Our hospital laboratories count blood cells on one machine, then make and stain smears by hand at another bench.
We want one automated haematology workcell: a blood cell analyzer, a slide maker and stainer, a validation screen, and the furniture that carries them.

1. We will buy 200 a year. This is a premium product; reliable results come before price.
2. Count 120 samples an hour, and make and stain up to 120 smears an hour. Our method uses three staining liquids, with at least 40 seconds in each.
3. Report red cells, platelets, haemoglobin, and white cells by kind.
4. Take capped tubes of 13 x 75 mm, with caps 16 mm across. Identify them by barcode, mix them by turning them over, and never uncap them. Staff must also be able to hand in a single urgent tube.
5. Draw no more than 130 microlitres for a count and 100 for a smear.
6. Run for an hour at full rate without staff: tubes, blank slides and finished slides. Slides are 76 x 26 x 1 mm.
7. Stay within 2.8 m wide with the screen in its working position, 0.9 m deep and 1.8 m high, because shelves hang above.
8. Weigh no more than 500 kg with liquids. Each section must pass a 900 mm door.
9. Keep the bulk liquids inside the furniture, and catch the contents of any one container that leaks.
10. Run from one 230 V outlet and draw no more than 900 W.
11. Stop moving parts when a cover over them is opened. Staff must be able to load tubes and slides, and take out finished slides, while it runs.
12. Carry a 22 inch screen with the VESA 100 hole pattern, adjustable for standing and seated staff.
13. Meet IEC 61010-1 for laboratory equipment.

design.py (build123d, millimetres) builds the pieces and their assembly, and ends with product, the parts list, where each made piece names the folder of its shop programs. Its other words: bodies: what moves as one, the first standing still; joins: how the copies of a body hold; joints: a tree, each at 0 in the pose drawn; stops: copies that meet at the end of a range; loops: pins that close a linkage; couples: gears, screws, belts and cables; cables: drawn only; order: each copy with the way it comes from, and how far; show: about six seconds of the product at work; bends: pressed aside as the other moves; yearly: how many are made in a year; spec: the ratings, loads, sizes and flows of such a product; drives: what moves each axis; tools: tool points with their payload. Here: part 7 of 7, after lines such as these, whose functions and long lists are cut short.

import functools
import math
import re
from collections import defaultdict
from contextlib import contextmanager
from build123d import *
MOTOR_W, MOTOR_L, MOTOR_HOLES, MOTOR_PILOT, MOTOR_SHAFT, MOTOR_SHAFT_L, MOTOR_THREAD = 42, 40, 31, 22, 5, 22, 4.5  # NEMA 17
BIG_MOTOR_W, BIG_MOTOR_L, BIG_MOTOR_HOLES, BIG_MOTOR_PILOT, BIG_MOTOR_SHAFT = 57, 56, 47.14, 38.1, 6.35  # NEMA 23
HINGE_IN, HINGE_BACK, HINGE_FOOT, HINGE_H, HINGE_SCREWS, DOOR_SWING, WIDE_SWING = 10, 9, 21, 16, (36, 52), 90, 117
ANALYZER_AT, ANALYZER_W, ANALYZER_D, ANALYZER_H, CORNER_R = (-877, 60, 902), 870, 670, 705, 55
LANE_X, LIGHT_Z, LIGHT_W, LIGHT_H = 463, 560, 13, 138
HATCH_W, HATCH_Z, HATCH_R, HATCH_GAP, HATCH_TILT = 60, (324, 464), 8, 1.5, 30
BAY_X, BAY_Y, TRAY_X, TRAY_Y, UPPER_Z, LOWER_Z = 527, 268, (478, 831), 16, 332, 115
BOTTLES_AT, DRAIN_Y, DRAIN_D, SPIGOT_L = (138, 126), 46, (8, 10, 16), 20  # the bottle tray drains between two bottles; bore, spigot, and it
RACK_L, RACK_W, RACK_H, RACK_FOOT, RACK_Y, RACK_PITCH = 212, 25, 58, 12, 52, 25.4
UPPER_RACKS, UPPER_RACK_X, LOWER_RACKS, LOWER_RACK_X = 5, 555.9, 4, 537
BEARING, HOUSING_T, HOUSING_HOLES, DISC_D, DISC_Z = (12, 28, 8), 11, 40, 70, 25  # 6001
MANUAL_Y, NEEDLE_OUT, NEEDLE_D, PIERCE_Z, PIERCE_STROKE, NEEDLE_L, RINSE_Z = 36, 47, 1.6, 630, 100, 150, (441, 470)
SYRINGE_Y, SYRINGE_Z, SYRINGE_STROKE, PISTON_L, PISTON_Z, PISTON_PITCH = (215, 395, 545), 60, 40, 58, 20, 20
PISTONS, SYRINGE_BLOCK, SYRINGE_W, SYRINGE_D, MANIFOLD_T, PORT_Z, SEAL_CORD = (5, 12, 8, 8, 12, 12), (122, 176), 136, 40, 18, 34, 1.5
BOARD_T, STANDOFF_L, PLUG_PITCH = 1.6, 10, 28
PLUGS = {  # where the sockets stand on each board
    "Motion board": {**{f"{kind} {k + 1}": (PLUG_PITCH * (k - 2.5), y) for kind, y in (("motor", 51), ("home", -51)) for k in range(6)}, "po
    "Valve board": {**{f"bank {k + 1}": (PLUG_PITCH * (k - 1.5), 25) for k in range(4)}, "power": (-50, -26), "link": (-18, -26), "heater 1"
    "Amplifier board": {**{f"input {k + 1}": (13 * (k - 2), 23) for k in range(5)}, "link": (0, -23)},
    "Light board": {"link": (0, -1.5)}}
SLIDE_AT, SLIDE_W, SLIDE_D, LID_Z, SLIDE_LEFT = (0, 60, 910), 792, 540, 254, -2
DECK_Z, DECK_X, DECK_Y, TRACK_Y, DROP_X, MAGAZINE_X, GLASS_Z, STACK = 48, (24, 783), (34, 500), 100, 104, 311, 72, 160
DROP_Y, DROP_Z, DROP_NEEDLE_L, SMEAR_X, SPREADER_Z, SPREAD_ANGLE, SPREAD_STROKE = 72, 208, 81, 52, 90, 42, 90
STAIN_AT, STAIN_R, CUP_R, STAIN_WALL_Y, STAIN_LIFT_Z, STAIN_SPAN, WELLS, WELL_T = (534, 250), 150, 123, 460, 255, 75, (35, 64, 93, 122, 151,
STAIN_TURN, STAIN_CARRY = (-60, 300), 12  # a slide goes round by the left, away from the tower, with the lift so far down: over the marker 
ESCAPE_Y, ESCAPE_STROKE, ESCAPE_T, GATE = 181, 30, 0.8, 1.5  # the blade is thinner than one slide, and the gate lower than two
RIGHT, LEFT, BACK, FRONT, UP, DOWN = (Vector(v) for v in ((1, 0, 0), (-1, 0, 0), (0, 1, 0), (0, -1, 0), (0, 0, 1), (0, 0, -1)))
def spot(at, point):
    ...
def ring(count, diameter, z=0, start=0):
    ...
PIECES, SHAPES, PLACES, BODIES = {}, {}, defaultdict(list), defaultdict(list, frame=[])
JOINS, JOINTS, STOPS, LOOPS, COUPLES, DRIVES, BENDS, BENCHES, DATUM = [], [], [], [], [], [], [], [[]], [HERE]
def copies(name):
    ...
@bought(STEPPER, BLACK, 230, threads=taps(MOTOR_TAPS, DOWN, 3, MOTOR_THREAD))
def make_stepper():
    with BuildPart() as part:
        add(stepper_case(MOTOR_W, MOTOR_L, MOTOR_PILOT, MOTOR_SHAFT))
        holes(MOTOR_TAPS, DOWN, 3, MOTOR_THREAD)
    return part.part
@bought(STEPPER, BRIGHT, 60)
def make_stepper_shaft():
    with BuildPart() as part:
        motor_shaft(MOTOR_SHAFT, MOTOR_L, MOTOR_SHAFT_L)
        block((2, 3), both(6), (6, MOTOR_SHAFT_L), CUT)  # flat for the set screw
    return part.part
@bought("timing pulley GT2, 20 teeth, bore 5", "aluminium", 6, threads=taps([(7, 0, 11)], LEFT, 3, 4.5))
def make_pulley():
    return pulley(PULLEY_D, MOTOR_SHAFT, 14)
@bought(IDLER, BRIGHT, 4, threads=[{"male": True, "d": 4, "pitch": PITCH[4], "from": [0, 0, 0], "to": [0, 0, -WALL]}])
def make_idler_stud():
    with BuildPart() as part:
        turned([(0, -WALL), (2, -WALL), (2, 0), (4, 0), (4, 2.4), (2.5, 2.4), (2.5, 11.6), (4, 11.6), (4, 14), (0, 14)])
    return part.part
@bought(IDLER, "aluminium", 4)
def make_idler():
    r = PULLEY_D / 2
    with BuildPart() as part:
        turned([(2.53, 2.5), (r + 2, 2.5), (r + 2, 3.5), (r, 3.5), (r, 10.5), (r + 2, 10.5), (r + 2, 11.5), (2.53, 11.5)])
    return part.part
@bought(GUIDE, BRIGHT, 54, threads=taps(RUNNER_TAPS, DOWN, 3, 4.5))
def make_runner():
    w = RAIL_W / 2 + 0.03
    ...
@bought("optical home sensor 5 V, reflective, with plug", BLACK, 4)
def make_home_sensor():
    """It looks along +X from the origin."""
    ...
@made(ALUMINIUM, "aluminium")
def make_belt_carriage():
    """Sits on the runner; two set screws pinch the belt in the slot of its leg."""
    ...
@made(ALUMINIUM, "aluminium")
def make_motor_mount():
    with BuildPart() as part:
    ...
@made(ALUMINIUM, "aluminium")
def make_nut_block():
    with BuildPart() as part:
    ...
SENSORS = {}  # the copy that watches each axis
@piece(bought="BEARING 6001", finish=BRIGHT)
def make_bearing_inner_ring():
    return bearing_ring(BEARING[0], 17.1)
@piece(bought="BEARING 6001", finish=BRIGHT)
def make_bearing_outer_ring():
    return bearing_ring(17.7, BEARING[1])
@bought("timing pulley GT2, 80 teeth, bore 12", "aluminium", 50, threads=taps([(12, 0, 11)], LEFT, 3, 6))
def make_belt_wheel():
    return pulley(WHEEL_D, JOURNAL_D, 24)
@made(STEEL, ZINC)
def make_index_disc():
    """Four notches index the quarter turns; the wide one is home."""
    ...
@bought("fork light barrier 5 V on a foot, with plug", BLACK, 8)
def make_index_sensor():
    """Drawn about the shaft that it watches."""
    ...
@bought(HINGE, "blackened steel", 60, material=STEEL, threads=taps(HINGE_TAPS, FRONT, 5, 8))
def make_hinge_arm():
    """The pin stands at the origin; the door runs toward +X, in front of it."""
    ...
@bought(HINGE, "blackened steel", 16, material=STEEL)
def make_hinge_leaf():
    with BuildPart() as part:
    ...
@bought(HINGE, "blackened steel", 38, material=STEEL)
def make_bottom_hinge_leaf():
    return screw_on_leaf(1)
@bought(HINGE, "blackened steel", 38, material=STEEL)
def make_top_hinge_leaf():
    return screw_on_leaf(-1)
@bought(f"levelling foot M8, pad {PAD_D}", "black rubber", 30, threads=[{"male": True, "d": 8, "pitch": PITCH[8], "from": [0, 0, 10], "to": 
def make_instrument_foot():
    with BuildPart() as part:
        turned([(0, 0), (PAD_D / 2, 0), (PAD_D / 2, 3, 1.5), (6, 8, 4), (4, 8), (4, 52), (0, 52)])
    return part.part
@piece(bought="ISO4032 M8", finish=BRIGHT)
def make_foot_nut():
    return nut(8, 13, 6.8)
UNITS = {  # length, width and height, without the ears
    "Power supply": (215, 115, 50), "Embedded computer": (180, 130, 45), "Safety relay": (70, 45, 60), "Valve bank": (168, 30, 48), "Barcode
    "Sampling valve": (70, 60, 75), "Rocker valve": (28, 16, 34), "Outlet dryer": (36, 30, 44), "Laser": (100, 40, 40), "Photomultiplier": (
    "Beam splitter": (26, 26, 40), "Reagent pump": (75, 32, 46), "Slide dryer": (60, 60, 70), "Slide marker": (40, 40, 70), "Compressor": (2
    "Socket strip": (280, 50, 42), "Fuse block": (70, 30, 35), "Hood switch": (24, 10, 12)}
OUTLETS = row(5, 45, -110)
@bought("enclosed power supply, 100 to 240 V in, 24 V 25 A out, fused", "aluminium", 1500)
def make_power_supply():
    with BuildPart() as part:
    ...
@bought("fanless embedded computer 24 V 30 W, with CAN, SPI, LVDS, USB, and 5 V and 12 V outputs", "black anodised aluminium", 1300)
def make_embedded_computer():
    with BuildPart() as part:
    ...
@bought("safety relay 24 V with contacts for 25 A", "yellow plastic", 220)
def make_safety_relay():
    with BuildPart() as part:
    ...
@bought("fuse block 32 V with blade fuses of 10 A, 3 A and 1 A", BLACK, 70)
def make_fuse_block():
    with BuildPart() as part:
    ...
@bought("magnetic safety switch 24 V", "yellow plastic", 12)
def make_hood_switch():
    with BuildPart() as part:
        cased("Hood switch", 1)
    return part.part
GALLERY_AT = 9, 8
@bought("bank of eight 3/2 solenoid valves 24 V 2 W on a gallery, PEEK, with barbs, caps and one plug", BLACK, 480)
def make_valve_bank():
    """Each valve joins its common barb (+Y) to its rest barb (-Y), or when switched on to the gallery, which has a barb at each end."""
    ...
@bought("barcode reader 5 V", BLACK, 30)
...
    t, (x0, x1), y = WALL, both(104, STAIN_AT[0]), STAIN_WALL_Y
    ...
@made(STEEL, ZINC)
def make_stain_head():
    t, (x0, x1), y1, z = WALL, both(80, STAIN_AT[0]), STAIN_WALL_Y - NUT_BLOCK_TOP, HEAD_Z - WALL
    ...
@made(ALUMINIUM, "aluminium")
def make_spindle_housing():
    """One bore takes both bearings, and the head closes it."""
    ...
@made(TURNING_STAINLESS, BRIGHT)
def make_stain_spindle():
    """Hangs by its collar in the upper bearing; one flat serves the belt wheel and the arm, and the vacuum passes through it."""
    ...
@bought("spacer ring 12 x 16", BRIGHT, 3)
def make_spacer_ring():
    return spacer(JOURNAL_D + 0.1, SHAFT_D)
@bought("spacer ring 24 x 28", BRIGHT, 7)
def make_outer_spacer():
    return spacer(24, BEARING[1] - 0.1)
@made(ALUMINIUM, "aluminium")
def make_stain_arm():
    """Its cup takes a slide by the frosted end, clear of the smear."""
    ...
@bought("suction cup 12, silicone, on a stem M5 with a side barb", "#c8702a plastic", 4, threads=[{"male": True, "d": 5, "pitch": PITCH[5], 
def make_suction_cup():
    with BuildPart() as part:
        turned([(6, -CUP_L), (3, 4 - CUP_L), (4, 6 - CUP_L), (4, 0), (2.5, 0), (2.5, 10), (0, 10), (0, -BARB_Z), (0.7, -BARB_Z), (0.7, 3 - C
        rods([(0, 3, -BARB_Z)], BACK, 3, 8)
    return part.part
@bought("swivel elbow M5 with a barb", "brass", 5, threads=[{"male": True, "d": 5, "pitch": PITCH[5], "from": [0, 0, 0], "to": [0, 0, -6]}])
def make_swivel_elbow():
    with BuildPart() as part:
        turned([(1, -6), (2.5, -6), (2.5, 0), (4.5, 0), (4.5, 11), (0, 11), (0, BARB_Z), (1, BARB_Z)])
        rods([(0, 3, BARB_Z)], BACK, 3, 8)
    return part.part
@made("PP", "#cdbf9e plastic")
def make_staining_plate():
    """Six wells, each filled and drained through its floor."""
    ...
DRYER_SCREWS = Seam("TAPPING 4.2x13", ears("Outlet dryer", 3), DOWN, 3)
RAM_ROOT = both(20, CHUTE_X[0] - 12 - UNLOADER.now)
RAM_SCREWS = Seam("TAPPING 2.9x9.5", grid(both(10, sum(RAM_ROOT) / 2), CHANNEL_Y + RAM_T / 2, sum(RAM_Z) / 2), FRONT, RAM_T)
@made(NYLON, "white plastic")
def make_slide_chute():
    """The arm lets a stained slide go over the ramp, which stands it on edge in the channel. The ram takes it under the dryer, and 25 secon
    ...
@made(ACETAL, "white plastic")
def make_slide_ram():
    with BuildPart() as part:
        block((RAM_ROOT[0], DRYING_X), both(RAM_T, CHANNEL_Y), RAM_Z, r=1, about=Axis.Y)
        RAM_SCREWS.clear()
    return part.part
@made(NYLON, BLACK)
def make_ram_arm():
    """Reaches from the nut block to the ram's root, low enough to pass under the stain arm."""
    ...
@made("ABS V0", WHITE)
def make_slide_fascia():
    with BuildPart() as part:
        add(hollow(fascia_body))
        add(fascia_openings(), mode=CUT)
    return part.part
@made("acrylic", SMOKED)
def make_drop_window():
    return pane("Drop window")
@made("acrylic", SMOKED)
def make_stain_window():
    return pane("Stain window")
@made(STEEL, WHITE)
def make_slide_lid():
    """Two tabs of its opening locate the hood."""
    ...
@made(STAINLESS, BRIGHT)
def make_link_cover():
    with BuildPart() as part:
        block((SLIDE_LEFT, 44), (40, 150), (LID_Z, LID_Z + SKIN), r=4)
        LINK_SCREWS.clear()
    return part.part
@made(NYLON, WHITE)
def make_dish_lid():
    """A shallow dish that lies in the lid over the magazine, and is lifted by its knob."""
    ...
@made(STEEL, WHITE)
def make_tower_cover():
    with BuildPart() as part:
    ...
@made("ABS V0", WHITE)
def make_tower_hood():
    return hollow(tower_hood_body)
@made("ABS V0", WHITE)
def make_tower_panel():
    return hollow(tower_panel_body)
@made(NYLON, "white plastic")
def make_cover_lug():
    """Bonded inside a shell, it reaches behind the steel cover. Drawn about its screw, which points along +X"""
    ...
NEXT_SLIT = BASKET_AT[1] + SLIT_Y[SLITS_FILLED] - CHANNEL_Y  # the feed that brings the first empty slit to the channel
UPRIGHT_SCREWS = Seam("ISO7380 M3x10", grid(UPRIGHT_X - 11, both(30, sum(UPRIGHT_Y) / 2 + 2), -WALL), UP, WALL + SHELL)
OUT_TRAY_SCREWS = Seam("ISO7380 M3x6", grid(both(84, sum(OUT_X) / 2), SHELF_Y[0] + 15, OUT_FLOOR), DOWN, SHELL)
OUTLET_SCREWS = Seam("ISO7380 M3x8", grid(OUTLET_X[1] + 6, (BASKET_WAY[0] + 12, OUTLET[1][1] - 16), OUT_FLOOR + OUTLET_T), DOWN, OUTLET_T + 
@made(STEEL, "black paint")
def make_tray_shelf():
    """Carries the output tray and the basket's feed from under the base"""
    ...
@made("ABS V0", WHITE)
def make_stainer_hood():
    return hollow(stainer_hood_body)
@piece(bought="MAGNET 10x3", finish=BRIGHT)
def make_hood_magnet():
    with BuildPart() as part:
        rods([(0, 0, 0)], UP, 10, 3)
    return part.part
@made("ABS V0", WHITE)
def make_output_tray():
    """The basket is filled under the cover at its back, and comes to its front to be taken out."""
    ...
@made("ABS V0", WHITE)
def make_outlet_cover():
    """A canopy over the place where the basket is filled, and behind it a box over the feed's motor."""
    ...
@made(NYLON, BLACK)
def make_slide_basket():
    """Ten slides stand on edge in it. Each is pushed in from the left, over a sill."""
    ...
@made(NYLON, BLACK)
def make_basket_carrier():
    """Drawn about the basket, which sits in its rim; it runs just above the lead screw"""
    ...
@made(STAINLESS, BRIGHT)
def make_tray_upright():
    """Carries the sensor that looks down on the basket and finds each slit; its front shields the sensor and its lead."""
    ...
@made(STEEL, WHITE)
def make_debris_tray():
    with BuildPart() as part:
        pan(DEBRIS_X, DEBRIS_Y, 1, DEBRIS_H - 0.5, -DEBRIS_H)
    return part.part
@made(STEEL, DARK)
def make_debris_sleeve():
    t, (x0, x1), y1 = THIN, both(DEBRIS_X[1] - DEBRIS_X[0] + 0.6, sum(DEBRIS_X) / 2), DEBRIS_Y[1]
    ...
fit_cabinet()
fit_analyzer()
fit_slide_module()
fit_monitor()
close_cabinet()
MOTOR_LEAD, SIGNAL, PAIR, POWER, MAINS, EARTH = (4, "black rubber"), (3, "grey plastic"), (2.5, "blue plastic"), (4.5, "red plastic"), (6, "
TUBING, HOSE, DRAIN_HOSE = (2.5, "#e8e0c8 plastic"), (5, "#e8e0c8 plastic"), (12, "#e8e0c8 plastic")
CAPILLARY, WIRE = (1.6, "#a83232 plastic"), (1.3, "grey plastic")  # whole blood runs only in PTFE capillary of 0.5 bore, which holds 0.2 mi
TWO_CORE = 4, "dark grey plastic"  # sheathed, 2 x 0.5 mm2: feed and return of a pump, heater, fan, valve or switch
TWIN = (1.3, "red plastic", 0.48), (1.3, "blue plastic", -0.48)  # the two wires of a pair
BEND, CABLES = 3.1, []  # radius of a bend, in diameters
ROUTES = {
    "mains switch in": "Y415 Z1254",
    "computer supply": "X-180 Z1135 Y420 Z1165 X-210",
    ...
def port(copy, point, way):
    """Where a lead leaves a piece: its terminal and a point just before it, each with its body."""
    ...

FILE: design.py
def plug(board, socket, pin=0):
    x, y = PLUGS[board.rpartition("-")[0]][socket]
    return port(board, (x + pin, y, BOARD_T), UP)


def top(copy, x=0, y=0, above=0):
    return port(copy, (x, y, UNITS[copy.rpartition("-")[0]][2] + above), UP)


def flank(copy, x, z, side=1):
    return port(copy, (x, side * UNITS[copy.rpartition("-")[0]][1] / 2, z), BACK * side)


SAMPLE, REAGENT, WASTE, SELECTOR, SHEATH, STAIN = (f"Valve bank-{k + 1}" for k in range(6))


def common(bank, number, side=1):
    length, width, _ = UNITS["Valve bank"]
    return port(bank, ((number - 3.5) * length / 8, side * (width / 2 + 7), 8), BACK * side)

def rest(bank, number):
    return common(bank, number, -1)


def gallery(bank, end):
    return port(bank, (end * (UNITS["Valve bank"][0] / 2 + 7), *GALLERY_AT), RIGHT * end)


BLOOD_VALVE, AIR_VALVE, TROUGH_VALVE = (f"Rocker valve-{k + 1}" for k in range(3))


def rocker_port(valve, name):
    return port(valve, (ROCKER_BARBS[name], UNITS["Rocker valve"][1] / 2 + 7, ROCKER_BARB_Z), BACK)


def air_outlet(way):
    """On the side of the reservoir's regulator."""
    return port("Air reservoir-1", Vector(60, 0, UNITS["Air reservoir"][2] + 40) + way * 18, way)


def motor_socket(name):
    case = next(drive["by"][0] for drive in DRIVES if drive["joint"] == name)
    width, length = (BIG_MOTOR_W, BIG_MOTOR_L) if case.startswith("Big") else (MOTOR_W, MOTOR_L)
    return port(case, (-width / 2 - 5, 0, 6.5 - length), LEFT)


def home_socket(name):
    return port(SENSORS[name], (-7, 0, 12), LEFT)


def index_socket(number):
    return port(f"Index sensor-{number}", (DISC_D / 2 + 7, 0, DISC_Z + 7), UP)


def along(points, body, words, datum=(0, 0, 0)):
    """Carries a lead on, tied to that body."""
    points = list(points)
    for word in words.split():
        to = list(points[-1][1])
        for letter, value in re.findall(r"([XYZ])(-?[\d.]+)", word):
            to["XYZ".index(letter)] = float(value) + datum["XYZ".index(letter)]
        points += [(body, Vector(to))] * ((Vector(to) - points[-1][1]).length > 0.1)
    return points


def cable(kind, points):
    """A lead along straight runs, with round corners; a short straight is taken into the corners beside it."""
    d, finish = kind
    turn = lambda a, b, c: math.radians((b[1] - a[1]).get_angle(c[1] - b[1]))
    points = [points[0], *(b for a, b, c in zip(points, points[1:], points[2:]) if turn(a, b, c) > 0.35), points[-1]]
    runs = [b - a for (_, a), (_, b) in zip(points, points[1:])]
    room = [run.length * (0.48 if 0 < k < len(runs) - 1 else 0.9) for k, run in enumerate(runs)]
    cuts = [0, *(min(BEND * d * math.tan(turn(*points[k:k + 3]) / 2), *room[k:k + 2]) for k in range(len(runs) - 1)), 0]
    through = []
    for k, way in enumerate(run.normalized() for run in runs):
        (body, start), (other, end) = points[k:k + 2]
        start, end = start + way * cuts[k], end - way * cuts[k + 1]
        if len(runs) > 1 and body == other and (end - start).length < BEND * d:
            through.append((body, start if k == 0 else end if k == len(runs) - 1 else (start + end) / 2, way))
        else:
            through += [(body, start, way), (other, end, way)]
    for d, finish, aside in TWIN if kind == PAIR else [(d, finish, 0)]:
        CABLES.append({"d": d, "finish": finish, "through": [[body, [round(c + aside, 2) for c in point], [round(c, 3) for c in way]] for body, point, way in through]})


def lead(name, kind, start, end):
    cable(kind, along(start, "frame", ROUTES[name]) + end[:1])


def needle_loop(points, lane):
    """From the needle carriage back and round in a flat loop, which rolls as the carriage runs."""
    moving, fixed, turn = 396 + 6 * lane, 369 - 6 * lane, 500 + 6 * lane
    return along(along(points, TRAVERSE.name, f"X{moving} Z686 Y{turn}", ANALYZER_AT), "frame", f"X{fixed} Y{345 - 8 * lane}", ANALYZER_AT)


def hood_loop(points, x):
    """From the stain head up into the hood and down behind its wall."""
    return along(along(points, STAIN_LIFT.name, f"X{x} Z345", SLIDE_AT), "frame", "Y488 Z275", SLIDE_AT)


def door_loop(points, words, z):
    """Down beside the hinge, where it twists as the door swings."""
    return along(along(points, "analyzer door", words, ANALYZER_AT), "frame", f"Z{z} Y50", ANALYZER_AT)


def arm_loop(y):
    """From the monitor along the back of its arm."""
    ties = (("Monitor-1", (y, 100, 75)), ("Arm upper boom-1", (200, y, 22)), ("Arm upper boom-1", (0, y, 30)), ("Arm knuckle-1", (-36, y, 30)), ("Arm link-1", (150, 38 + y, 52)), ("Arm link-1", (y, 38 + y, 24)), ("Arm post-1", (y, 45, 70)), ("Arm post-1", (y, 45, 40)))
    return [*port("Monitor-1", (y, 0, 75), BACK), *(port(copy, point, UP)[0] for copy, point in ties)]


def wire_axes(board, axes):
    for k, (name, motor, home) in enumerate(axes, 1):
        lead(name + " motor", MOTOR_LEAD, motor, plug(board, f"motor {k}"))
        if home:
            lead(name + " home", SIGNAL, home, plug(board, f"home {k}"))


def still(*axes):
    return [(axis.name, motor_socket(axis.name), home_socket(axis.name)) for axis in axes]


def wire_supply(name, number, boards):
    """Mains to the 24 V supply, and from there through the fuses and the safety relay to the boards."""
    inlet, supply, fuses, relay = (f"{unit}-{number}" for unit in ("Mains inlet", "Power supply", "Fuse block", "Safety relay"))
    terminal = lambda k: top(supply, UNITS["Power supply"][0] / 2 - 8, 18 * k - 36, -22)
    mains = port(inlet, (-7, 0, 50), UP)
    if number == 1:
        lead("mains switch in", MAINS, mains, port("Mains switch-1", (-24, 0, -8), LEFT))
        mains = port("Mains switch-1", (-24, 0, 8), LEFT)
        lead("computer supply", POWER, top(fuses), computer(0))
    lead(name + " mains", MAINS, mains, terminal(0))
    for y, metal in zip((0, 7, -7), (metal for metal in LUGS if metal.startswith(name))):
        lead(metal + " earth", EARTH, port(inlet, (8, y, 50), UP), lug(metal))
    lead(name + " 24 V", POWER, terminal(2), top(fuses, -29))
    lead(name + " drive supply", POWER, top(fuses, 22), contact(relay, -1, 0))
    lead(name + " fan", TWO_CORE, top(fuses, -16), port(f"Fan-{number}", (0, -40, 18), FRONT))
    for k, board in enumerate(boards):
        lead(board + " supply", POWER, contact(relay, 1, k), plug(board, "power"))


def lug(metal):
    return port(LUGS[metal], (10, 0, 6), UP)


def contact(relay, end, k):
    return top(relay, end * (UNITS["Safety relay"][0] / 2 - 5), 11 * k - 16.5, -15)


def computer(k):
    return flank("Embedded computer-1", 18 * k - 80, 25)


def wire_analyzer():
    wire_supply("analyzer", 1, ("Motion board-1", "Motion board-2", "Valve board-1", "Valve board-2"))
    piercing = PIERCE.name, needle_loop(motor_socket(PIERCE.name), 3), needle_loop(along(home_socket(PIERCE.name), TRAVERSE.name, "X499 Z686", ANALYZER_AT), 4)
    wire_axes("Motion board-1", [*still(FEED, OUTPUT, LIFT, TRANSFER, TRAVERSE), piercing])
    wire_axes("Motion board-2", [*still(*SYRINGES), ("mixer", motor_socket("mixer"), index_socket(1)), ("manual holder", motor_socket("manual holder"), None)])
    lead("stop switch", TWO_CORE, port("Stop switch-1", (-24, 0, 0), LEFT), contact("Safety relay-1", -1, 1))
    lead("door switch", PAIR, along(port("Door switch-1", (CATCH_AT[0], 16, CATCH_AT[1] - 22), DOWN), "frame", "Z478 Y36", ANALYZER_AT), contact("Safety relay-1", -1, 2))
    lead("bus 1", SIGNAL, computer(1), plug("Motion board-1", "bus in"))
    for k in (1, 2, 3):
        lead(f"bus {k + 1}", SIGNAL, plug(f"Motion board-{k}", "bus out"), plug(f"Motion board-{k + 1}", "bus in"))
    for k in (1, 2, 3):
        lead(f"valve link {k}", SIGNAL, plug(f"Motion board-{k}", "link"), plug(f"Valve board-{k}", "link"))
    count = len(PISTONS)
    looms = [*(top(f"Valve bank-{k + 1}", 10) for k in range(len(SPINE_UNITS))), *(valve_coil(k * count, 34) for k in range(len(SYRINGES)))]
    for k, loom in enumerate(looms):
        lead(f"valve loom {k + 1}", MOTOR_LEAD, loom, plug(f"Valve board-{k // 4 + 1}", f"bank {k % 4 + 1}"))
    for k in (k for k in range(count * len(SYRINGES)) if k % count):
        ends = valve_coil(k - 1, 18), valve_coil(k, 26)
        cable(PAIR, [ends[0][0], *((body, point + LEFT * 9) for (body, point), _ in ends), ends[1][0]])
    lead("chamber heater", TWO_CORE, port("Heater-1", (50, CHAMBER_BLOCK[1] / 2 + 1.5, 20), BACK), plug("Valve board-1", "heater 1"))
    lead("sampling valve drive", TWO_CORE, flank("Sampling valve-1", 0, 30), plug("Valve board-1", "heater 2"))
    lead("status light", PAIR, door_loop(port("Light board-1", (0, -8, BOARD_T / 2), FRONT), "X400 Z415 X92 Z390", 280), plug("Valve board-2", "heater 1"))
    lead("waste pump", TWO_CORE, top("Reagent pump-1", -20, 0, -16), plug("Valve board-2", "heater 2"))
    lead("blood valve", TWO_CORE, top(BLOOD_VALVE), plug("Valve board-2", "bank 2", 8))
    for k, pin in enumerate((0, 2), 1):
        lead(f"electrode {k}", WIRE, port(f"Electrode-{k}", (0, 0, ELECTRODE_L), UP), plug("Amplifier board-1", "input 1", pin))
    for name, pins in (("Photodiode", (-2, 0)), ("Photometer lamp", (-2, 2))):
        for k, (leg, pin) in enumerate(zip(DIODE_LEGS, pins), 1):
            lead(f"{name.lower()} {k}", WIRE, port(name + "-1", (leg, 0, -DIODE_LEG_L), DOWN), plug("Amplifier board-1", "input 2", pin))
    probes = flank("Scatter detector-1", 0, 25), flank("Photomultiplier-1", 0, 25), flank("Photomultiplier-2", 0, 25)
    for k, probe in enumerate(probes, 3):
        lead(f"signal {k}", SIGNAL, probe, plug("Amplifier board-1", f"input {k}"))
    devices = {"amplifier": plug("Amplifier board-1", "link"), "laser": flank("Laser-1", 0, 20), "barcode reader": flank("Barcode reader-1", 0, 14, -1), "usb": port("Usb socket-1", (0, 20, 0), BACK), "power button": port("Power button-1", (0, 0, -24), DOWN),
               "touchscreen": door_loop(port("Touchscreen-1", (115, DISPLAY_Y + DISPLAY_CASE[2], 470), BACK), "Y30 X82 Z400", 295), "network": flank("Validation computer-1", -100, 200)}
    for k, (name, device) in enumerate(devices.items(), 2):
        lead(name, {"amplifier": MOTOR_LEAD, "laser": TWO_CORE, "power button": TWO_CORE}.get(name, SIGNAL), device, computer(k))


def valve_coil(k, height):
    """A terminal on the side of a valve that faces away from the spine."""
    return [("frame", PLACES["Valve"][k].position + UP * height + LEFT * out) for out in (7.5, 11.5)]

def neck(copy):
    return port(copy, (0, 0, SHAPES[copy.rpartition("-")[0]]().bounding_box().max.Z), UP)


def fitting(name, k):
    return port(FITTINGS[name][k], (0, 0, FITTING_L), UP)


def pump(number, k):
    """Its inlet, or one of its outlets."""
    return top(f"Reagent pump-{number}", *PUMP_BARBS[k], 10)


def disc(k):
    way = Vector(ring(4, 2)[k % 4])
    return port("Sampling valve-1", way * (22 - 1.5 * (k // 4 % 2)) + UP * (UNITS["Sampling valve"][2] + 4.5 + 9 * (k // 4)), way)


def plumb_analyzer():
    x, y, z = NEEDLE_LINE_AT
    needle_top = along(port("Sampling needle-1", (0, 0, NEEDLE_L), UP), PIERCE.name, f"Z{z + PIERCE_STROKE / 2} X{x}", ANALYZER_AT)
    needle_top = along(along(needle_top, TRAVERSE.name, f"Y{y - 12}Z{z} Y500", ANALYZER_AT), "frame", "X540 Y350", ANALYZER_AT)
    drop_top = along(along(port("Drop needle-1", (0, 0, DROP_NEEDLE_L), UP), DROP.name, "Z194 X66 Z160", SLIDE_AT), "frame", "X46 Z192", SLIDE_AT)
    blood = {"needle": (needle_top, rocker_port(BLOOD_VALVE, "rest")), "count blood": (rocker_port(BLOOD_VALVE, "common"), disc(8)), "smear blood": (drop_top, rocker_port(BLOOD_VALVE, "switched"))}
    cell = [port("Flow cell-1", point, DOWN) for point in ring(3, 8, -8)]
    lines = {
        "drying air": (air_outlet(FRONT), disc(4)), "counting head drain": (fitting("sample chamber out", 0), common(WASTE, 2)),
        "aspiration": (disc(0), rest(SAMPLE, 1)), "rinse in": (needle_loop(fitting("rinse", 1), 1), rest(SAMPLE, 2)), "first dilution": (disc(3), rest(SAMPLE, 3)),
        "second dilution": (disc(7), rest(SAMPLE, 4)), "sweep": (fitting("sweep chamber in", 0), rest(SAMPLE, 5)), "smear flush": (disc(11), rest(SAMPLE, 6)),
        "chase 1": (common(SAMPLE, 0), rest(REAGENT, 5)), "chase 2": (common(SAMPLE, 7), rest(REAGENT, 6)), "reagent line": (gallery(REAGENT, -1), disc(9)),
        "injection": (rest(SHEATH, 1), gallery(SELECTOR, 1)), "outer sheath": (cell[0], rest(SHEATH, 2)), "inner sheath": (cell[1], rest(SHEATH, 3)),
        "emptying": (gallery(SELECTOR, -1), common(WASTE, 7)), "rinse out": (needle_loop(fitting("rinse", 0), 0), common(WASTE, 6)), "waste line": (gallery(WASTE, -1), pump(1, 0)),
        "air": (top("Air reservoir-1", 60, 0, 55), common(REAGENT, 7))}
    meters = {"counting head": (fitting("sample chamber in", 0), fitting("sweep chamber out", 0)), "photometer": (fitting("photometer in", 0), fitting("photometer out", 0)),
              "flow cell": (cell[2], port("Flow cell-1", (1.3, 0, 52), UP))}
    for k, (name, (inlet, outlet)) in enumerate(meters.items()):
        lines.update({name + " in": (inlet, common(SELECTOR, 5 + k)), name + " flush": (rest(SHEATH, 4 + k), rest(SELECTOR, 5 + k)), name + " out": (outlet, common(WASTE, 3 + k))})
    for k, outlet in enumerate((1, 2, 5, 6, 10)):
        chamber = f"Chamber-{k + 1}"
        lines.update({f"chamber {k + 1} fill": (disc(outlet), port(chamber, CHAMBER_PORT, BACK)), f"chamber {k + 1} drain": (port(chamber, (0, 0, CHAMBER[0][1]), DOWN), common(SELECTOR, k))})
    for k in range(len(PISTONS) * len(SYRINGES)):
        lines[f"syringe {k + 1}"] = port(f"Valve-{k + 1}", (0, 0, 45), UP), common((SAMPLE, REAGENT, SHEATH)[k // len(PISTONS)], k % len(PISTONS) + 1)
    for k in range(1, 5):
        lines[f"reagent {k}"] = neck(f"Reagent bottle-{k}"), rest(REAGENT, k)
    hoses = {"diluent 1": (neck("Diluent container-1"), gallery(SAMPLE, -1)), "diluent 2": (neck("Diluent container-2"), gallery(SHEATH, -1)), "waste": (neck("Waste container-1"), pump(1, 1))}
    lead("bottle drain", DRAIN_HOSE, port("Tray spigot-1", (0, 0, -SPIGOT_L), DOWN), port("Spill tray-1", (-291, 0, 1), UP))  # its end is cut at a slant, and stands on the tray's floor
    for kind, group in ((CAPILLARY, blood), (TUBING, lines), (HOSE, hoses)):
        for name, ends in group.items():
            lead(name, kind, *ends)


def wire_slide_module():
    board = "Valve board-3"
    wire_supply("slide", 2, ("Motion board-3", board, "Motion board-4"))
    lead("stop link", TWO_CORE, contact("Safety relay-1", -1, 3), contact("Safety relay-2", -1, 3))
    lead("hood switch", PAIR, flank("Hood switch-2", 0, 7, -1), contact("Safety relay-2", -1, 2))
    lead("lid switch", PAIR, flank("Hood switch-1", 0, 7), contact("Safety relay-2", -1, 1))
    arm = "stain arm", hood_loop(along(motor_socket("stain arm"), STAIN_LIFT.name, "Y368", SLIDE_AT), 480), hood_loop(along(index_socket(2), STAIN_LIFT.name, "Z240", SLIDE_AT), 465)
    wire_axes("Motion board-3", [*still(EXTRACTOR, DROP, SPREADER, STAIN_LIFT, UNLOADER), arm])
    wire_axes("Motion board-4", still(ESCAPEMENT, BASKET_FEED))
    lead("slit sensor", SIGNAL, home_socket("slit"), plug("Motion board-4", "home 3"))
    lead("stain valves", MOTOR_LEAD, top(STAIN, 10), plug(board, "bank 4"))
    lead("dryer", TWO_CORE, flank("Slide dryer-1", 0, 35, -1), plug(board, "heater 1", -2.5))
    lead("marker", TWO_CORE, flank("Slide marker-1", 0, 50), plug(board, "heater 2"))
    lead("outlet dryer", TWO_CORE, flank("Outlet dryer-1", 0, 30), plug(board, "heater 1", 2.5))
    for k, (name, load) in enumerate((("air valve", top(AIR_VALVE)), ("trough valve", top(TROUGH_VALVE)), ("wash pump", top("Reagent pump-6", -20, 0, -16)))):
        lead(name, TWO_CORE, load, plug(board, "bank 1", 8 * k - 8))
    for k in range(4):
        lead(f"pump {k + 1}", TWO_CORE, top(f"Reagent pump-{k + 2}", -20, 0, -16), plug(board, f"bank {2 + k // 2}", 16 * (k % 2) - 8))


def plumb_slide_module():
    for k in range(3):
        lead(f"stain {k + 1}", HOSE, neck(f"Stain container-{k + 1}"), pump(k + 2, 0))
    for k in range(len(WELLS)):
        lead(f"well {k + 1} fill", TUBING, pump(k // 2 + 2, k % 2 + 1), rest(STAIN, k + 1))
        lead(f"well {k + 1}", TUBING, fitting("wells", k), common(STAIN, k + 1))
    elbow = lambda k: port(f"Swivel elbow-{k}", (0, 11, BARB_Z), BACK)
    cable(TUBING, [port("Suction cup-1", (0, 11, -BARB_Z), BACK)[0], elbow(1)[0]])
    lead("suction", TUBING, hood_loop(elbow(2), 600), common(STAIN, 0))
    lead("rinse cup", TUBING, fitting("cup", 0), common(STAIN, 7))
    lead("wash supply", HOSE, port("Diluent container-2", (16, 0, DRUM[2] + 24), UP), pump(6, 0))
    lead("wash jets", TUBING, pump(6, 1), fitting("jets", 1))
    lead("blade air", TUBING, air_outlet(RIGHT), rocker_port(AIR_VALVE, "switched"))
    lead("air jets", TUBING, rocker_port(AIR_VALVE, "common"), fitting("jets", 0))
    lead("trough", TUBING, fitting("trough", 0), rocker_port(TROUGH_VALVE, "common"))
    lead("trough drain", TUBING, rocker_port(TROUGH_VALVE, "switched"), gallery(STAIN, -1))
    lead("drain line", TUBING, gallery(STAIN, 1), pump(5, 0))
    lead("stain waste", HOSE, port("Waste container-1", (16, 0, DRUM[2] + 24), UP), pump(5, 1))


def wire_cabinet():
    loads = {"analyzer cord": port("Mains inlet-1", (0, 0, 16), DOWN), "slide cord": port("Mains inlet-2", (0, 0, 16), DOWN), "monitor cord": arm_loop(4), "computer cord": flank("Validation computer-1", 100, 200), "compressor cord": flank("Compressor-1", 90, 70)}
    for x, (name, load) in zip(OUTLETS, loads.items()):
        lead(name, MAINS, load, top("Socket strip-1", x, 0, -3))
    lead("cabinet earth", EARTH, flank("Socket strip-1", 130, 30, -1), lug("cabinet"))
    lead("video", MAINS, arm_loop(-4), flank("Validation computer-1", 0, 200))
    lead("pressure", HOSE, top("Compressor-1", 90), top("Air reservoir-1", -60))


# Rails: 230 V from the distribution strip to analyzer, slide module, compressor, computer and monitor. In each instrument an inlet with two fuses
#   (the analyzer's through its mains switch) feeds a supply of 24 V 25 A, and this a fuse block: 1 A to the fan, 3 A to the embedded computer, and 10 A
#   through the safety relay to the motion and valve boards. The stop switch and the door switch drop the analyzer's relay out; the slide module's
#   follows it, and has the switches at stainer hood and magazine lid too. The controls hold the whole 24 V load to 17 A. Bases, rear panels, switch cover, slide deck and cabinet floor each have an earth wire of their own.
#   Each motion board makes its own 5 V 0.5 A for controller and home sensors, and each valve board for its registers; the computer gives 5 V and 12 V to its devices.
# Motion board 1 (six drivers of 2 A with heat sinks; a lead "... motor" and a lead "... home" to each axis): rack feed, rack output, rack lift, rack transfer,
#   needle traverse, needle piercing. Board 2: three syringe drives, mixer with its index fork, manual holder (homes against its heel); one channel is spare.
#   Board 3: slide extractor, drop needle, spreader, stain lift, slide unloader, stain arm with its index fork. Board 4: slide escapement, basket feed,
#   and the "slit sensor" on its third input. No axis has a brake: they hold by current.
#   The bus leads end in three-way JST XH plugs and the home leads in three-way PH, so neither fits the other's socket. Each bus socket has a TVS array.
#   A plug with 120 ohms in board 4's "bus out" ends the bus. It isn't drawn, nor are the plugs on the leads, the ties and the heat sinks
# Valve boards 1 and 2 (32 outputs of 0.35 A, two of 3 A): five valve banks and three rows of syringe valves ("valve loom"), chamber heater,
#   sampling valve, blood valve, status light, waste pump. Board 3: stain valves, three stain pumps, drain pump, wash pump, air valve, trough valve, both dryers, marker.
#   The heater's thermistor and the containers' level switches are read by the computer, over leads that aren't drawn
# Amplifier board: both electrodes. Embedded computer: amplifier,
#   laser, barcode reader, touchscreen, USB socket, power button, CAN "bus" through the four motion boards, "network" to the validation computer.
# Tubing is listed among the cables, and ends at the tips of the barbs that it is pushed over
# Liquids. Barbs without a line are capped, and a syringe that isn't wanted in a stroke stays on its source.
#   Blood, in microlitres: its lines are rinsed and blown dry ("drying air") before each sample, so it travels undiluted, as one slug between air.
#     The 5 mm syringe, of 785 a stroke, draws 110 from the tube and, with the needle lifted, 270 of air. That takes the slug through the needle (42),
#     its line (104), the blood valve (12) and the count line (160) until it lies across the sampling valve. For a smear it draws 75 just past the
#     blood valve; this switches, and the syringe pushes them through the smear line (186) to the drop needle (23).
#   Sample bank, diluent in its gallery: its other syringes rinse the needle, dilute, sweep the aperture and flush the blood lines.
#   Reagent bank: four bottles, diluent to chase them and air to mix, through its gallery and the sampling valve into the five chambers.
#   Selector bank: its gallery takes a chamber's contents, and the sheath block's 5 mm syringe drives them through counting head.
#   Sheath bank, diluent in its gallery: both sheaths and a flush for each meter.
#   Waste bank: rinse block, meters and selector empty into its gallery, and the waste pump sends that down to the container. Stain bank: each pump fills two wells;
#     its gallery leads to the drain pump, which empties wells and rinse cup and makes the suction cup's vacuum. That cup's rest barb is open to the air.
#   Blade washer: after each smear the wash pump sprays diluent on the spreader and the air valve blows it dry, while the trough valve opens it to the drain pump.
wire_analyzer()
plumb_analyzer()
wire_slide_module()
plumb_slide_module()
wire_cabinet()


# ======================================================================== the product at work


def tool(on, at, kg):
    return {"on": on, "at": [round(c, 1) for c in at], "payload_kg": kg}


def bore_flow(length):
    """Blood and rinse through the sampling needle."""
    inlet, outlet = (list(spot(PLACES["Sampling needle"][0], (0, 0, z))) for z in (6, length - 2))
    return {"of": "water", "bar": 1, "in": inlet, "out": outlet, "bore": 0.5}


def move(seconds, *moves):
    return {"move": {name: round(to, 1) for pairs in moves for name, to in pairs.items()}, "seconds": seconds}


def together(names, to):
    return dict.fromkeys(names, to)


PLUNGERS, MANUAL_REACH = [axis.name for axis in SYRINGES], TRAVERSE.stroke - TRAVERSE.now
RACK_GAP = LOWER_RACK_X - RACK_W / 2 - OUTPUT.carriage.position.X - PUSHER_W / 2 - 0.1
SHOW = [
    move(1, {"analyzer door": DOOR_SWING, "mixer": 180, "drop needle": 30, "monitor pan": -20}),
    move(0.8, {"mixer": 0, "drop needle": 0, "rack lift": -LIFT.stroke}),
    move(0.7, {"needle piercing": PIERCE_STROKE, "spreader": SPREADER.stroke, "rack transfer": -200}),
    move(0.7, together(PLUNGERS, SYRINGE_STROKE), {"spreader": 0, "manual holder": HATCH_TILT, "rack output": -RACK_GAP}),
    move(1, {"needle piercing": 0, "slide extractor": EXTRACTOR.stroke, "manual holder": 0, "rack output": -RACK_GAP - 140}, together(OUTPUT_RACKS, 140)),
    move(1, {"needle traverse": MANUAL_REACH, "stain lift": 65.5, "rack output": 0, "basket feed": NEXT_SLIT}, together(PLUNGERS, 0)),
    move(0.9, {"stain lift": STAIN_CARRY, "rack lift": 0, "slide unloader": OVERRUN - UNLOADER.now, "dried slide": UNLOADER.now - OVERRUN}),
    move(0.8, {"stain arm": 270 - WELLS[-1], "slide extractor": MAGAZINE_X + RELEASE_X - DROP_X, "rack transfer": 0, "needle traverse": 0, "slide escapement": RELEASE_X - ESCAPE_STROKE}),
    move(1, {"stain lift": STAIN_LIFT.stroke, "slide escapement": OVERRUN - ESCAPE_STROKE, "blank slide": BRINK_X, "rack feed": FIRST_FEED}, together(INPUT_RACKS, FIRST_FEED)),
]

if __name__ == "__main__":
    assembly = Compound(children=[
        *copies("Post"),  # Post
        *copies("Front rail"),  # Front rail
        *copies("Sill rail"),  # Sill rail
        *copies("Back rail"),  # Back rail
        *copies("Left border"),  # Left border
        *copies("Bearer"),  # Bearer
        *copies("Floor bearer"),  # Floor bearer
        *copies("Foot rail"),  # Foot rail
        *copies("Foot plate"),  # Foot plate
        *copies("Cabinet lock nut"),  # Cabinet lock nut
        *copies("Cabinet foot"),  # Cabinet foot
        *copies("Cabinet floor"),  # Cabinet floor
        *copies("Tapping screw 4.2x9.5"),  # Tapping screw 4.2x9.5
        *copies("Cheek liner"),  # Cheek liner
        *copies("Clinch nut M5"),  # Clinch nut M5
        *copies("Cheek skin"),  # Cheek skin
        *copies("Cheek rim"),  # Cheek rim
        *copies("Cap screw M5x8"),  # Cap screw M5x8
        *copies("Worktop"),  # Worktop
        *copies("Worktop edge"),  # Worktop edge
        *copies("Cap screw M5x12"),  # Cap screw M5x12
        *copies("Spill tray"),  # Spill tray
        *copies("Door catch"),  # Door catch
        *copies("Cabinet door"),  # Cabinet door
        *copies("Hinge arm"),  # Hinge arm
        *copies("Hinge leaf"),  # Hinge leaf
        *copies("Right border"),  # Right border
        *copies("Clinch nut M4"),  # Clinch nut M4
        *copies("Earth stud"),  # Earth stud
        *copies("Earth lock washer"),  # Earth lock washer
        *copies("Earth lug"),  # Earth lug
        *copies("Earth nut"),  # Earth nut
        *copies("Socket strip"),  # Socket strip
        *copies("Button screw M4x8"),  # Button screw M4x8
        *copies("Compressor"),  # Compressor
        *copies("Air reservoir"),  # Air reservoir
        *copies("Validation computer"),  # Validation computer
        *copies("Frame nut"),  # Frame nut
        *copies("Analyzer base"),  # Analyzer base
        *copies("Analyzer plinth"),  # Analyzer plinth
        *copies("Button screw M4x6"),  # Button screw M4x6
        *copies("Instrument foot"),  # Instrument foot
        *copies("Foot nut"),  # Foot nut
        *copies("Cap screw M4x6"),  # Cap screw M4x6
        *copies("Door sill"),  # Door sill
        *copies("Button screw M5x8"),  # Button screw M5x8
        *copies("Bulkhead"),  # Bulkhead
        *copies("Bushing 3"),  # Bushing 3
        *copies("Stepper"),  # Stepper
        *copies("Stepper shaft"),  # Stepper shaft
        *copies("Button screw M3x6"),  # Button screw M3x6
        *copies("Rail 384"),  # Rail 384
        *copies("Runner"),  # Runner
        *copies("Cap screw M3x8"),  # Cap screw M3x8
        *copies("Home sensor"),  # Home sensor
        *copies("Cap screw M3x6"),  # Cap screw M3x6
        *copies("Pulley"),  # Pulley
        *copies("Set screw M3x5"),  # Set screw M3x5
        *copies("Idler stud"),  # Idler stud
        *copies("Idler"),  # Idler
        *copies("Belt 828"),  # Belt 828
        *copies("Belt carriage"),  # Belt carriage
        *copies("Set screw M3x4"),  # Set screw M3x4
        *copies("Pusher"),  # Pusher
        *copies("Cap screw M3x10"),  # Cap screw M3x10
        *copies("Barcode reader"),  # Barcode reader
        *copies("Rocker valve"),  # Rocker valve
        *copies("Mixer shaft"),  # Mixer shaft
        *copies("Rotor hub"),  # Rotor hub
        *copies("Set screw M4x6"),  # Set screw M4x6
        *copies("Rack cage"),  # Rack cage
        *copies("Rack plunger"),  # Rack plunger
        *copies("Rack"),  # Rack
        *copies("Blood tube"),  # Blood tube
        *copies("Tube cap"),  # Tube cap
        *copies("Bearing housing"),  # Bearing housing
        *copies("Bearing inner ring"),  # Bearing inner ring
        *copies("Bearing outer ring"),  # Bearing outer ring
        *copies("Rotor stand"),  # Rotor stand
        *copies("Button screw M4x12"),  # Button screw M4x12
        *copies("Big stepper"),  # Big stepper
        *copies("Big stepper shaft"),  # Big stepper shaft
        *copies("Belt wheel"),  # Belt wheel
        *copies("Set screw M3x6"),  # Set screw M3x6
        *copies("Big bore pulley"),  # Big bore pulley
        *copies("Belt 452"),  # Belt 452
        *copies("Index disc"),  # Index disc
        *copies("Index sensor"),  # Index sensor
        *copies("Button screw M5x10"),  # Button screw M5x10
        *copies("Spine"),  # Spine
        *copies("Grommet 4x3"),  # Grommet 4x3
        *copies("Rail 271"),  # Rail 271
        *copies("Screw motor Tr8x8"),  # Screw motor Tr8x8
        *copies("Lead screw 217"),  # Lead screw 217
        *copies("Lead nut Tr8x8"),  # Lead nut Tr8x8
        *copies("Motor mount"),  # Motor mount
        *copies("Cap screw M3x12"),  # Cap screw M3x12
        *copies("Nut block"),  # Nut block
        *copies("Cap screw M3x35"),  # Cap screw M3x35
        *copies("Button screw M4x10"),  # Button screw M4x10
        *copies("Rail 324"),  # Rail 324
        *copies("Belt 708"),  # Belt 708
        *copies("Rail 554"),  # Rail 554
        *copies("Belt 1168"),  # Belt 1168
        *copies("Rail 94"),  # Rail 94
        *copies("Screw motor Tr8x2"),  # Screw motor Tr8x2
        *copies("Lead screw 40"),  # Lead screw 40
        *copies("Lead nut Tr8x2"),  # Lead nut Tr8x2
        *copies("Syringe block"),  # Syringe block
        *copies("Manifold"),  # Manifold
        *copies("Valve"),  # Valve
        *copies("Piston seal 5"),  # Piston seal 5
        *copies("Piston seal 12"),  # Piston seal 12
        *copies("Piston seal 8"),  # Piston seal 8
        *copies("Gland plate"),  # Gland plate
        *copies("Button screw M3x10"),  # Button screw M3x10
        *copies("Piston 5"),  # Piston 5
        *copies("Piston 12"),  # Piston 12
        *copies("Piston 8"),  # Piston 8
        *copies("Piston bar"),  # Piston bar
        *copies("Button screw M3x8"),  # Button screw M3x8
        *copies("Cap screw M4x45"),  # Cap screw M4x45
        *copies("Cap screw M3x32"),  # Cap screw M3x32
        *copies("Valve bank"),  # Valve bank
        *copies("Lift arm"),  # Lift arm
        *copies("Cradle"),  # Cradle
        *copies("Transfer blade"),  # Transfer blade
        *copies("Needle frame"),  # Needle frame
        *copies("Rail 154"),  # Rail 154
        *copies("Lead screw 100"),  # Lead screw 100
        *copies("Needle holder"),  # Needle holder
        *copies("Sampling needle"),  # Sampling needle
        *copies("Needle collar"),  # Needle collar
        *copies("Rinse block"),  # Rinse block
        *copies("Needle seal"),  # Needle seal
        *copies("Barb fitting"),  # Barb fitting
        *copies("Button screw M3x12"),  # Button screw M3x12
        *copies("Hatch frame"),  # Hatch frame
        *copies("Threaded insert"),  # Threaded insert
        *copies("Hatch"),  # Hatch
        *copies("Hatch pin"),  # Hatch pin
        *copies("Pin clip"),  # Pin clip
        *copies("Hatch pinion"),  # Hatch pinion
        *copies("Bay wall"),  # Bay wall
        *copies("Door switch"),  # Door switch
        *copies("Bay panel"),  # Bay panel
        *copies("Bushing 2"),  # Bushing 2
        *copies("Standoff M4x32"),  # Standoff M4x32
        *copies("Upper guide"),  # Upper guide
        *copies("Lower guide"),  # Lower guide
        *copies("Bay post"),  # Bay post
        *copies("Right band"),  # Right band
        *copies("Right edging"),  # Right edging
        *copies("Upper fascia"),  # Upper fascia
        *copies("Rack tray"),  # Rack tray
        *copies("Clinch nut M3"),  # Clinch nut M3
        *copies("Rack rail"),  # Rack rail
        *copies("Upper tray side"),  # Upper tray side
        *copies("Tray beam"),  # Tray beam
        *copies("Tapping screw 2.9x9.5"),  # Tapping screw 2.9x9.5
        *copies("Lower fascia"),  # Lower fascia
        *copies("Fascia boss"),  # Fascia boss
        *copies("Usb socket"),  # Usb socket
        *copies("Power button"),  # Power button
        *copies("Button nut"),  # Button nut
        *copies("Lower tray side"),  # Lower tray side
        *copies("Tray leg"),  # Tray leg
        *copies("Button screw M5x12"),  # Button screw M5x12
        *copies("Board wall"),  # Board wall
        *copies("Standoff M3x10"),  # Standoff M3x10
        *copies("Motion board"),  # Motion board
        *copies("Valve board"),  # Valve board
        *copies("Embedded computer"),  # Embedded computer
        *copies("Safety relay"),  # Safety relay
        *copies("Fuse block"),  # Fuse block
        *copies("Power supply"),  # Power supply
        *copies("Reagent pump"),  # Reagent pump
        *copies("Door post"),  # Door post
        *copies("Left band"),  # Left band
        *copies("Left edging"),  # Left edging
        *copies("Wet shelf"),  # Wet shelf
        *copies("Amplifier board"),  # Amplifier board
        *copies("Sampling valve"),  # Sampling valve
        *copies("Counting chamber"),  # Counting chamber
        *copies("Meter seal"),  # Meter seal
        *copies("Aperture jewel"),  # Aperture jewel
        *copies("Cap screw M3x30"),  # Cap screw M3x30
        *copies("Electrode gland"),  # Electrode gland
        *copies("Electrode"),  # Electrode
        *copies("Photometer cell"),  # Photometer cell
        *copies("Photometer window"),  # Photometer window
        *copies("Photometer cap"),  # Photometer cap
        *copies("Photodiode"),  # Photodiode
        *copies("Cap screw M3x20"),  # Cap screw M3x20
        *copies("Photometer lamp"),  # Photometer lamp
        *copies("Chamber block"),  # Chamber block
        *copies("Heater"),  # Heater
        *copies("Chamber"),  # Chamber
        *copies("Bottle tray"),  # Bottle tray
        *copies("Tray spigot"),  # Tray spigot
        *copies("Reagent bottle"),  # Reagent bottle
        *copies("Optics shelf"),  # Optics shelf
        *copies("Bobbin"),  # Bobbin
        *copies("Optical bench"),  # Optical bench
        *copies("Cell block"),  # Cell block
        *copies("Flow cell"),  # Flow cell
        *copies("Set screw M3x16"),  # Set screw M3x16
        *copies("Lens"),  # Lens
        *copies("Set screw M3x12"),  # Set screw M3x12
        *copies("Cap screw M4x16"),  # Cap screw M4x16
        *copies("Adjuster post"),  # Adjuster post
        *copies("Beam splitter"),  # Beam splitter
        *copies("Dichroic mirror"),  # Dichroic mirror
        *copies("Laser"),  # Laser
        *copies("Scatter detector"),  # Scatter detector
        *copies("Photomultiplier"),  # Photomultiplier
        *copies("Button screw M4x16"),  # Button screw M4x16
        *copies("Optics hood"),  # Optics hood
        *copies("Analyzer door"),  # Analyzer door
        *copies("Screen bezel"),  # Screen bezel
        *copies("Light guide"),  # Light guide
        *copies("Striker"),  # Striker
        *copies("Touchscreen"),  # Touchscreen
        *copies("Light board"),  # Light board
        *copies("Door stile"),  # Door stile
        *copies("Bottom hinge leaf"),  # Bottom hinge leaf
        *copies("Top hinge leaf"),  # Top hinge leaf
        *copies("Rear panel"),  # Rear panel
        *copies("Fan"),  # Fan
        *copies("Mains inlet"),  # Mains inlet
        *copies("Left cover"),  # Left cover
        *copies("Right cover"),  # Right cover
        *copies("Grommet 10x2"),  # Grommet 10x2
        *copies("Mains switch"),  # Mains switch
        *copies("Stop switch"),  # Stop switch
        *copies("Top cover"),  # Top cover
        *copies("Top edging"),  # Top edging
        *copies("Top band"),  # Top band
        *copies("Bay edging"),  # Bay edging
        *copies("Bay band"),  # Bay band
        *copies("Slide base"),  # Slide base
        *copies("Debris sleeve"),  # Debris sleeve
        *copies("Debris tray"),  # Debris tray
        *copies("Slide deck"),  # Slide deck
        *copies("Rinse cup"),  # Rinse cup
        *copies("Blade washer"),  # Blade washer
        *copies("Rail 484"),  # Rail 484
        *copies("Belt 1028"),  # Belt 1028
        *copies("Shuttle"),  # Shuttle
        *copies("Glass slide"),  # Glass slide
        *copies("Slide dryer"),  # Slide dryer
        *copies("Slide marker"),  # Slide marker
        *copies("Rail 84"),  # Rail 84
        *copies("Lead screw 30"),  # Lead screw 30
        *copies("Magazine pillar"),  # Magazine pillar
        *copies("Escapement bed"),  # Escapement bed
        *copies("Escapement arm"),  # Escapement arm
        *copies("Escapement blade"),  # Escapement blade
        *copies("Magazine foot"),  # Magazine foot
        *copies("Magazine guide"),  # Magazine guide
        *copies("Cap screw M4x40"),  # Cap screw M4x40
        *copies("Slide pack"),  # Slide pack
        *copies("Rail 219"),  # Rail 219
        *copies("Lead screw 165"),  # Lead screw 165
        *copies("Ram arm"),  # Ram arm
        *copies("Slide ram"),  # Slide ram
        *copies("Slide chute"),  # Slide chute
        *copies("Outlet dryer"),  # Outlet dryer
        *copies("Tapping screw 4.2x13"),  # Tapping screw 4.2x13
        *copies("Stained slide"),  # Stained slide
        *copies("Staining plate"),  # Staining plate
        *copies("Cap screw M4x25"),  # Cap screw M4x25
        *copies("Smear wall"),  # Smear wall
        *copies("Rail 144"),  # Rail 144
        *copies("Belt 348"),  # Belt 348
        *copies("Spreader arm"),  # Spreader arm
        *copies("Spreader blade"),  # Spreader blade
        *copies("Tapping screw 2.9x6.5"),  # Tapping screw 2.9x6.5
        *copies("Drop wall"),  # Drop wall
        *copies("Drop needle"),  # Drop needle
        *copies("Stain wall"),  # Stain wall
        *copies("Rail 134"),  # Rail 134
        *copies("Screw motor Tr8x4"),  # Screw motor Tr8x4
        *copies("Lead screw 80"),  # Lead screw 80
        *copies("Lead nut Tr8x4"),  # Lead nut Tr8x4
        *copies("Stain head"),  # Stain head
        *copies("Spindle housing"),  # Spindle housing
        *copies("Outer spacer"),  # Outer spacer
        *copies("Spacer ring"),  # Spacer ring
        *copies("Stain spindle"),  # Stain spindle
        *copies("Belt 254"),  # Belt 254
        *copies("Stain arm"),  # Stain arm
        *copies("Set screw M4x8"),  # Set screw M4x8
        *copies("Suction cup"),  # Suction cup
        *copies("Swivel elbow"),  # Swivel elbow
        *copies("Slide plinth"),  # Slide plinth
        *copies("Slide side"),  # Slide side
        *copies("Slide front"),  # Slide front
        *copies("Drop window"),  # Drop window
        *copies("Stain window"),  # Stain window
        *copies("Slide fascia"),  # Slide fascia
        *copies("Slide rear"),  # Slide rear
        *copies("Slide lid"),  # Slide lid
        *copies("Hood switch"),  # Hood switch
        *copies("Link cover"),  # Link cover
        *copies("Tower cover"),  # Tower cover
        *copies("Tower hood"),  # Tower hood
        *copies("Cover lug"),  # Cover lug
        *copies("Tower panel"),  # Tower panel
        *copies("Tray shelf"),  # Tray shelf
        *copies("Output tray"),  # Output tray
        *copies("Rail 234"),  # Rail 234
        *copies("Lead screw 180"),  # Lead screw 180
        *copies("Basket carrier"),  # Basket carrier
        *copies("Tray upright"),  # Tray upright
        *copies("Outlet cover"),  # Outlet cover
        *copies("Slide basket"),  # Slide basket
        *copies("Stainer hood"),  # Stainer hood
        *copies("Hood magnet"),  # Hood magnet
        *copies("Dish lid"),  # Dish lid
        *copies("Arm post"),  # Arm post
        *copies("Arm link"),  # Arm link
        *copies("Arm knuckle"),  # Arm knuckle
        *copies("Arm upper boom"),  # Arm upper boom
        *copies("Arm head"),  # Arm head
        *copies("Arm swivel"),  # Arm swivel
        *copies("Arm plate"),  # Arm plate
        *copies("Arm lower boom"),  # Arm lower boom
        *copies("Post washer"),  # Post washer
        *copies("Cap screw M8x35"),  # Cap screw M8x35
        *copies("Monitor"),  # Monitor
        *copies("Monitor panel"),  # Monitor panel
        *copies("Cap screw M4x10"),  # Cap screw M4x10
        *copies("Waste container"),  # Waste container
        *copies("Diluent container"),  # Diluent container
        *copies("Cabinet back"),  # Cabinet back
        *copies("Edge grommet"),  # Edge grommet
        *copies("Stain container"),  # Stain container
    ])

product = {
    "name": "Automated haematology workcell with slide maker and stainer",
    "yearly": 200,
    "pieces": {name: PIECES[name] for name in PLACES},
    "bodies": dict(BODIES),
    "joins": JOINS,
    "joints": JOINTS,
    "stops": STOPS,
    "loops": LOOPS,
    "couples": COUPLES,
    "bends": BENDS,
    "drives": DRIVES,
    "tools": [tool("Sampling needle-1", PLACES["Sampling needle"][0].position, 0.1), tool("Cradle-1", Vector(ANALYZER_AT) + Vector(LANE_X, RACK_Y + RACK_L / 2, UPPER_Z), 0.2),
              tool("Suction cup-1", PLACES["Suction cup"][0].position + DOWN * CUP_L, 0.01)],
    "cables": CABLES,
    "order": BENCHES[0],
    "show": SHOW,
    "spec": {"grams": 395000, "volts": 230, "watts": 900, "hot": {"Heater-1": 37, "Slide dryer-1": 45, "Outlet dryer-1": 45}, "flows": [bore_flow(NEEDLE_L)]},  # mass: an estimate, with the containers filled
}
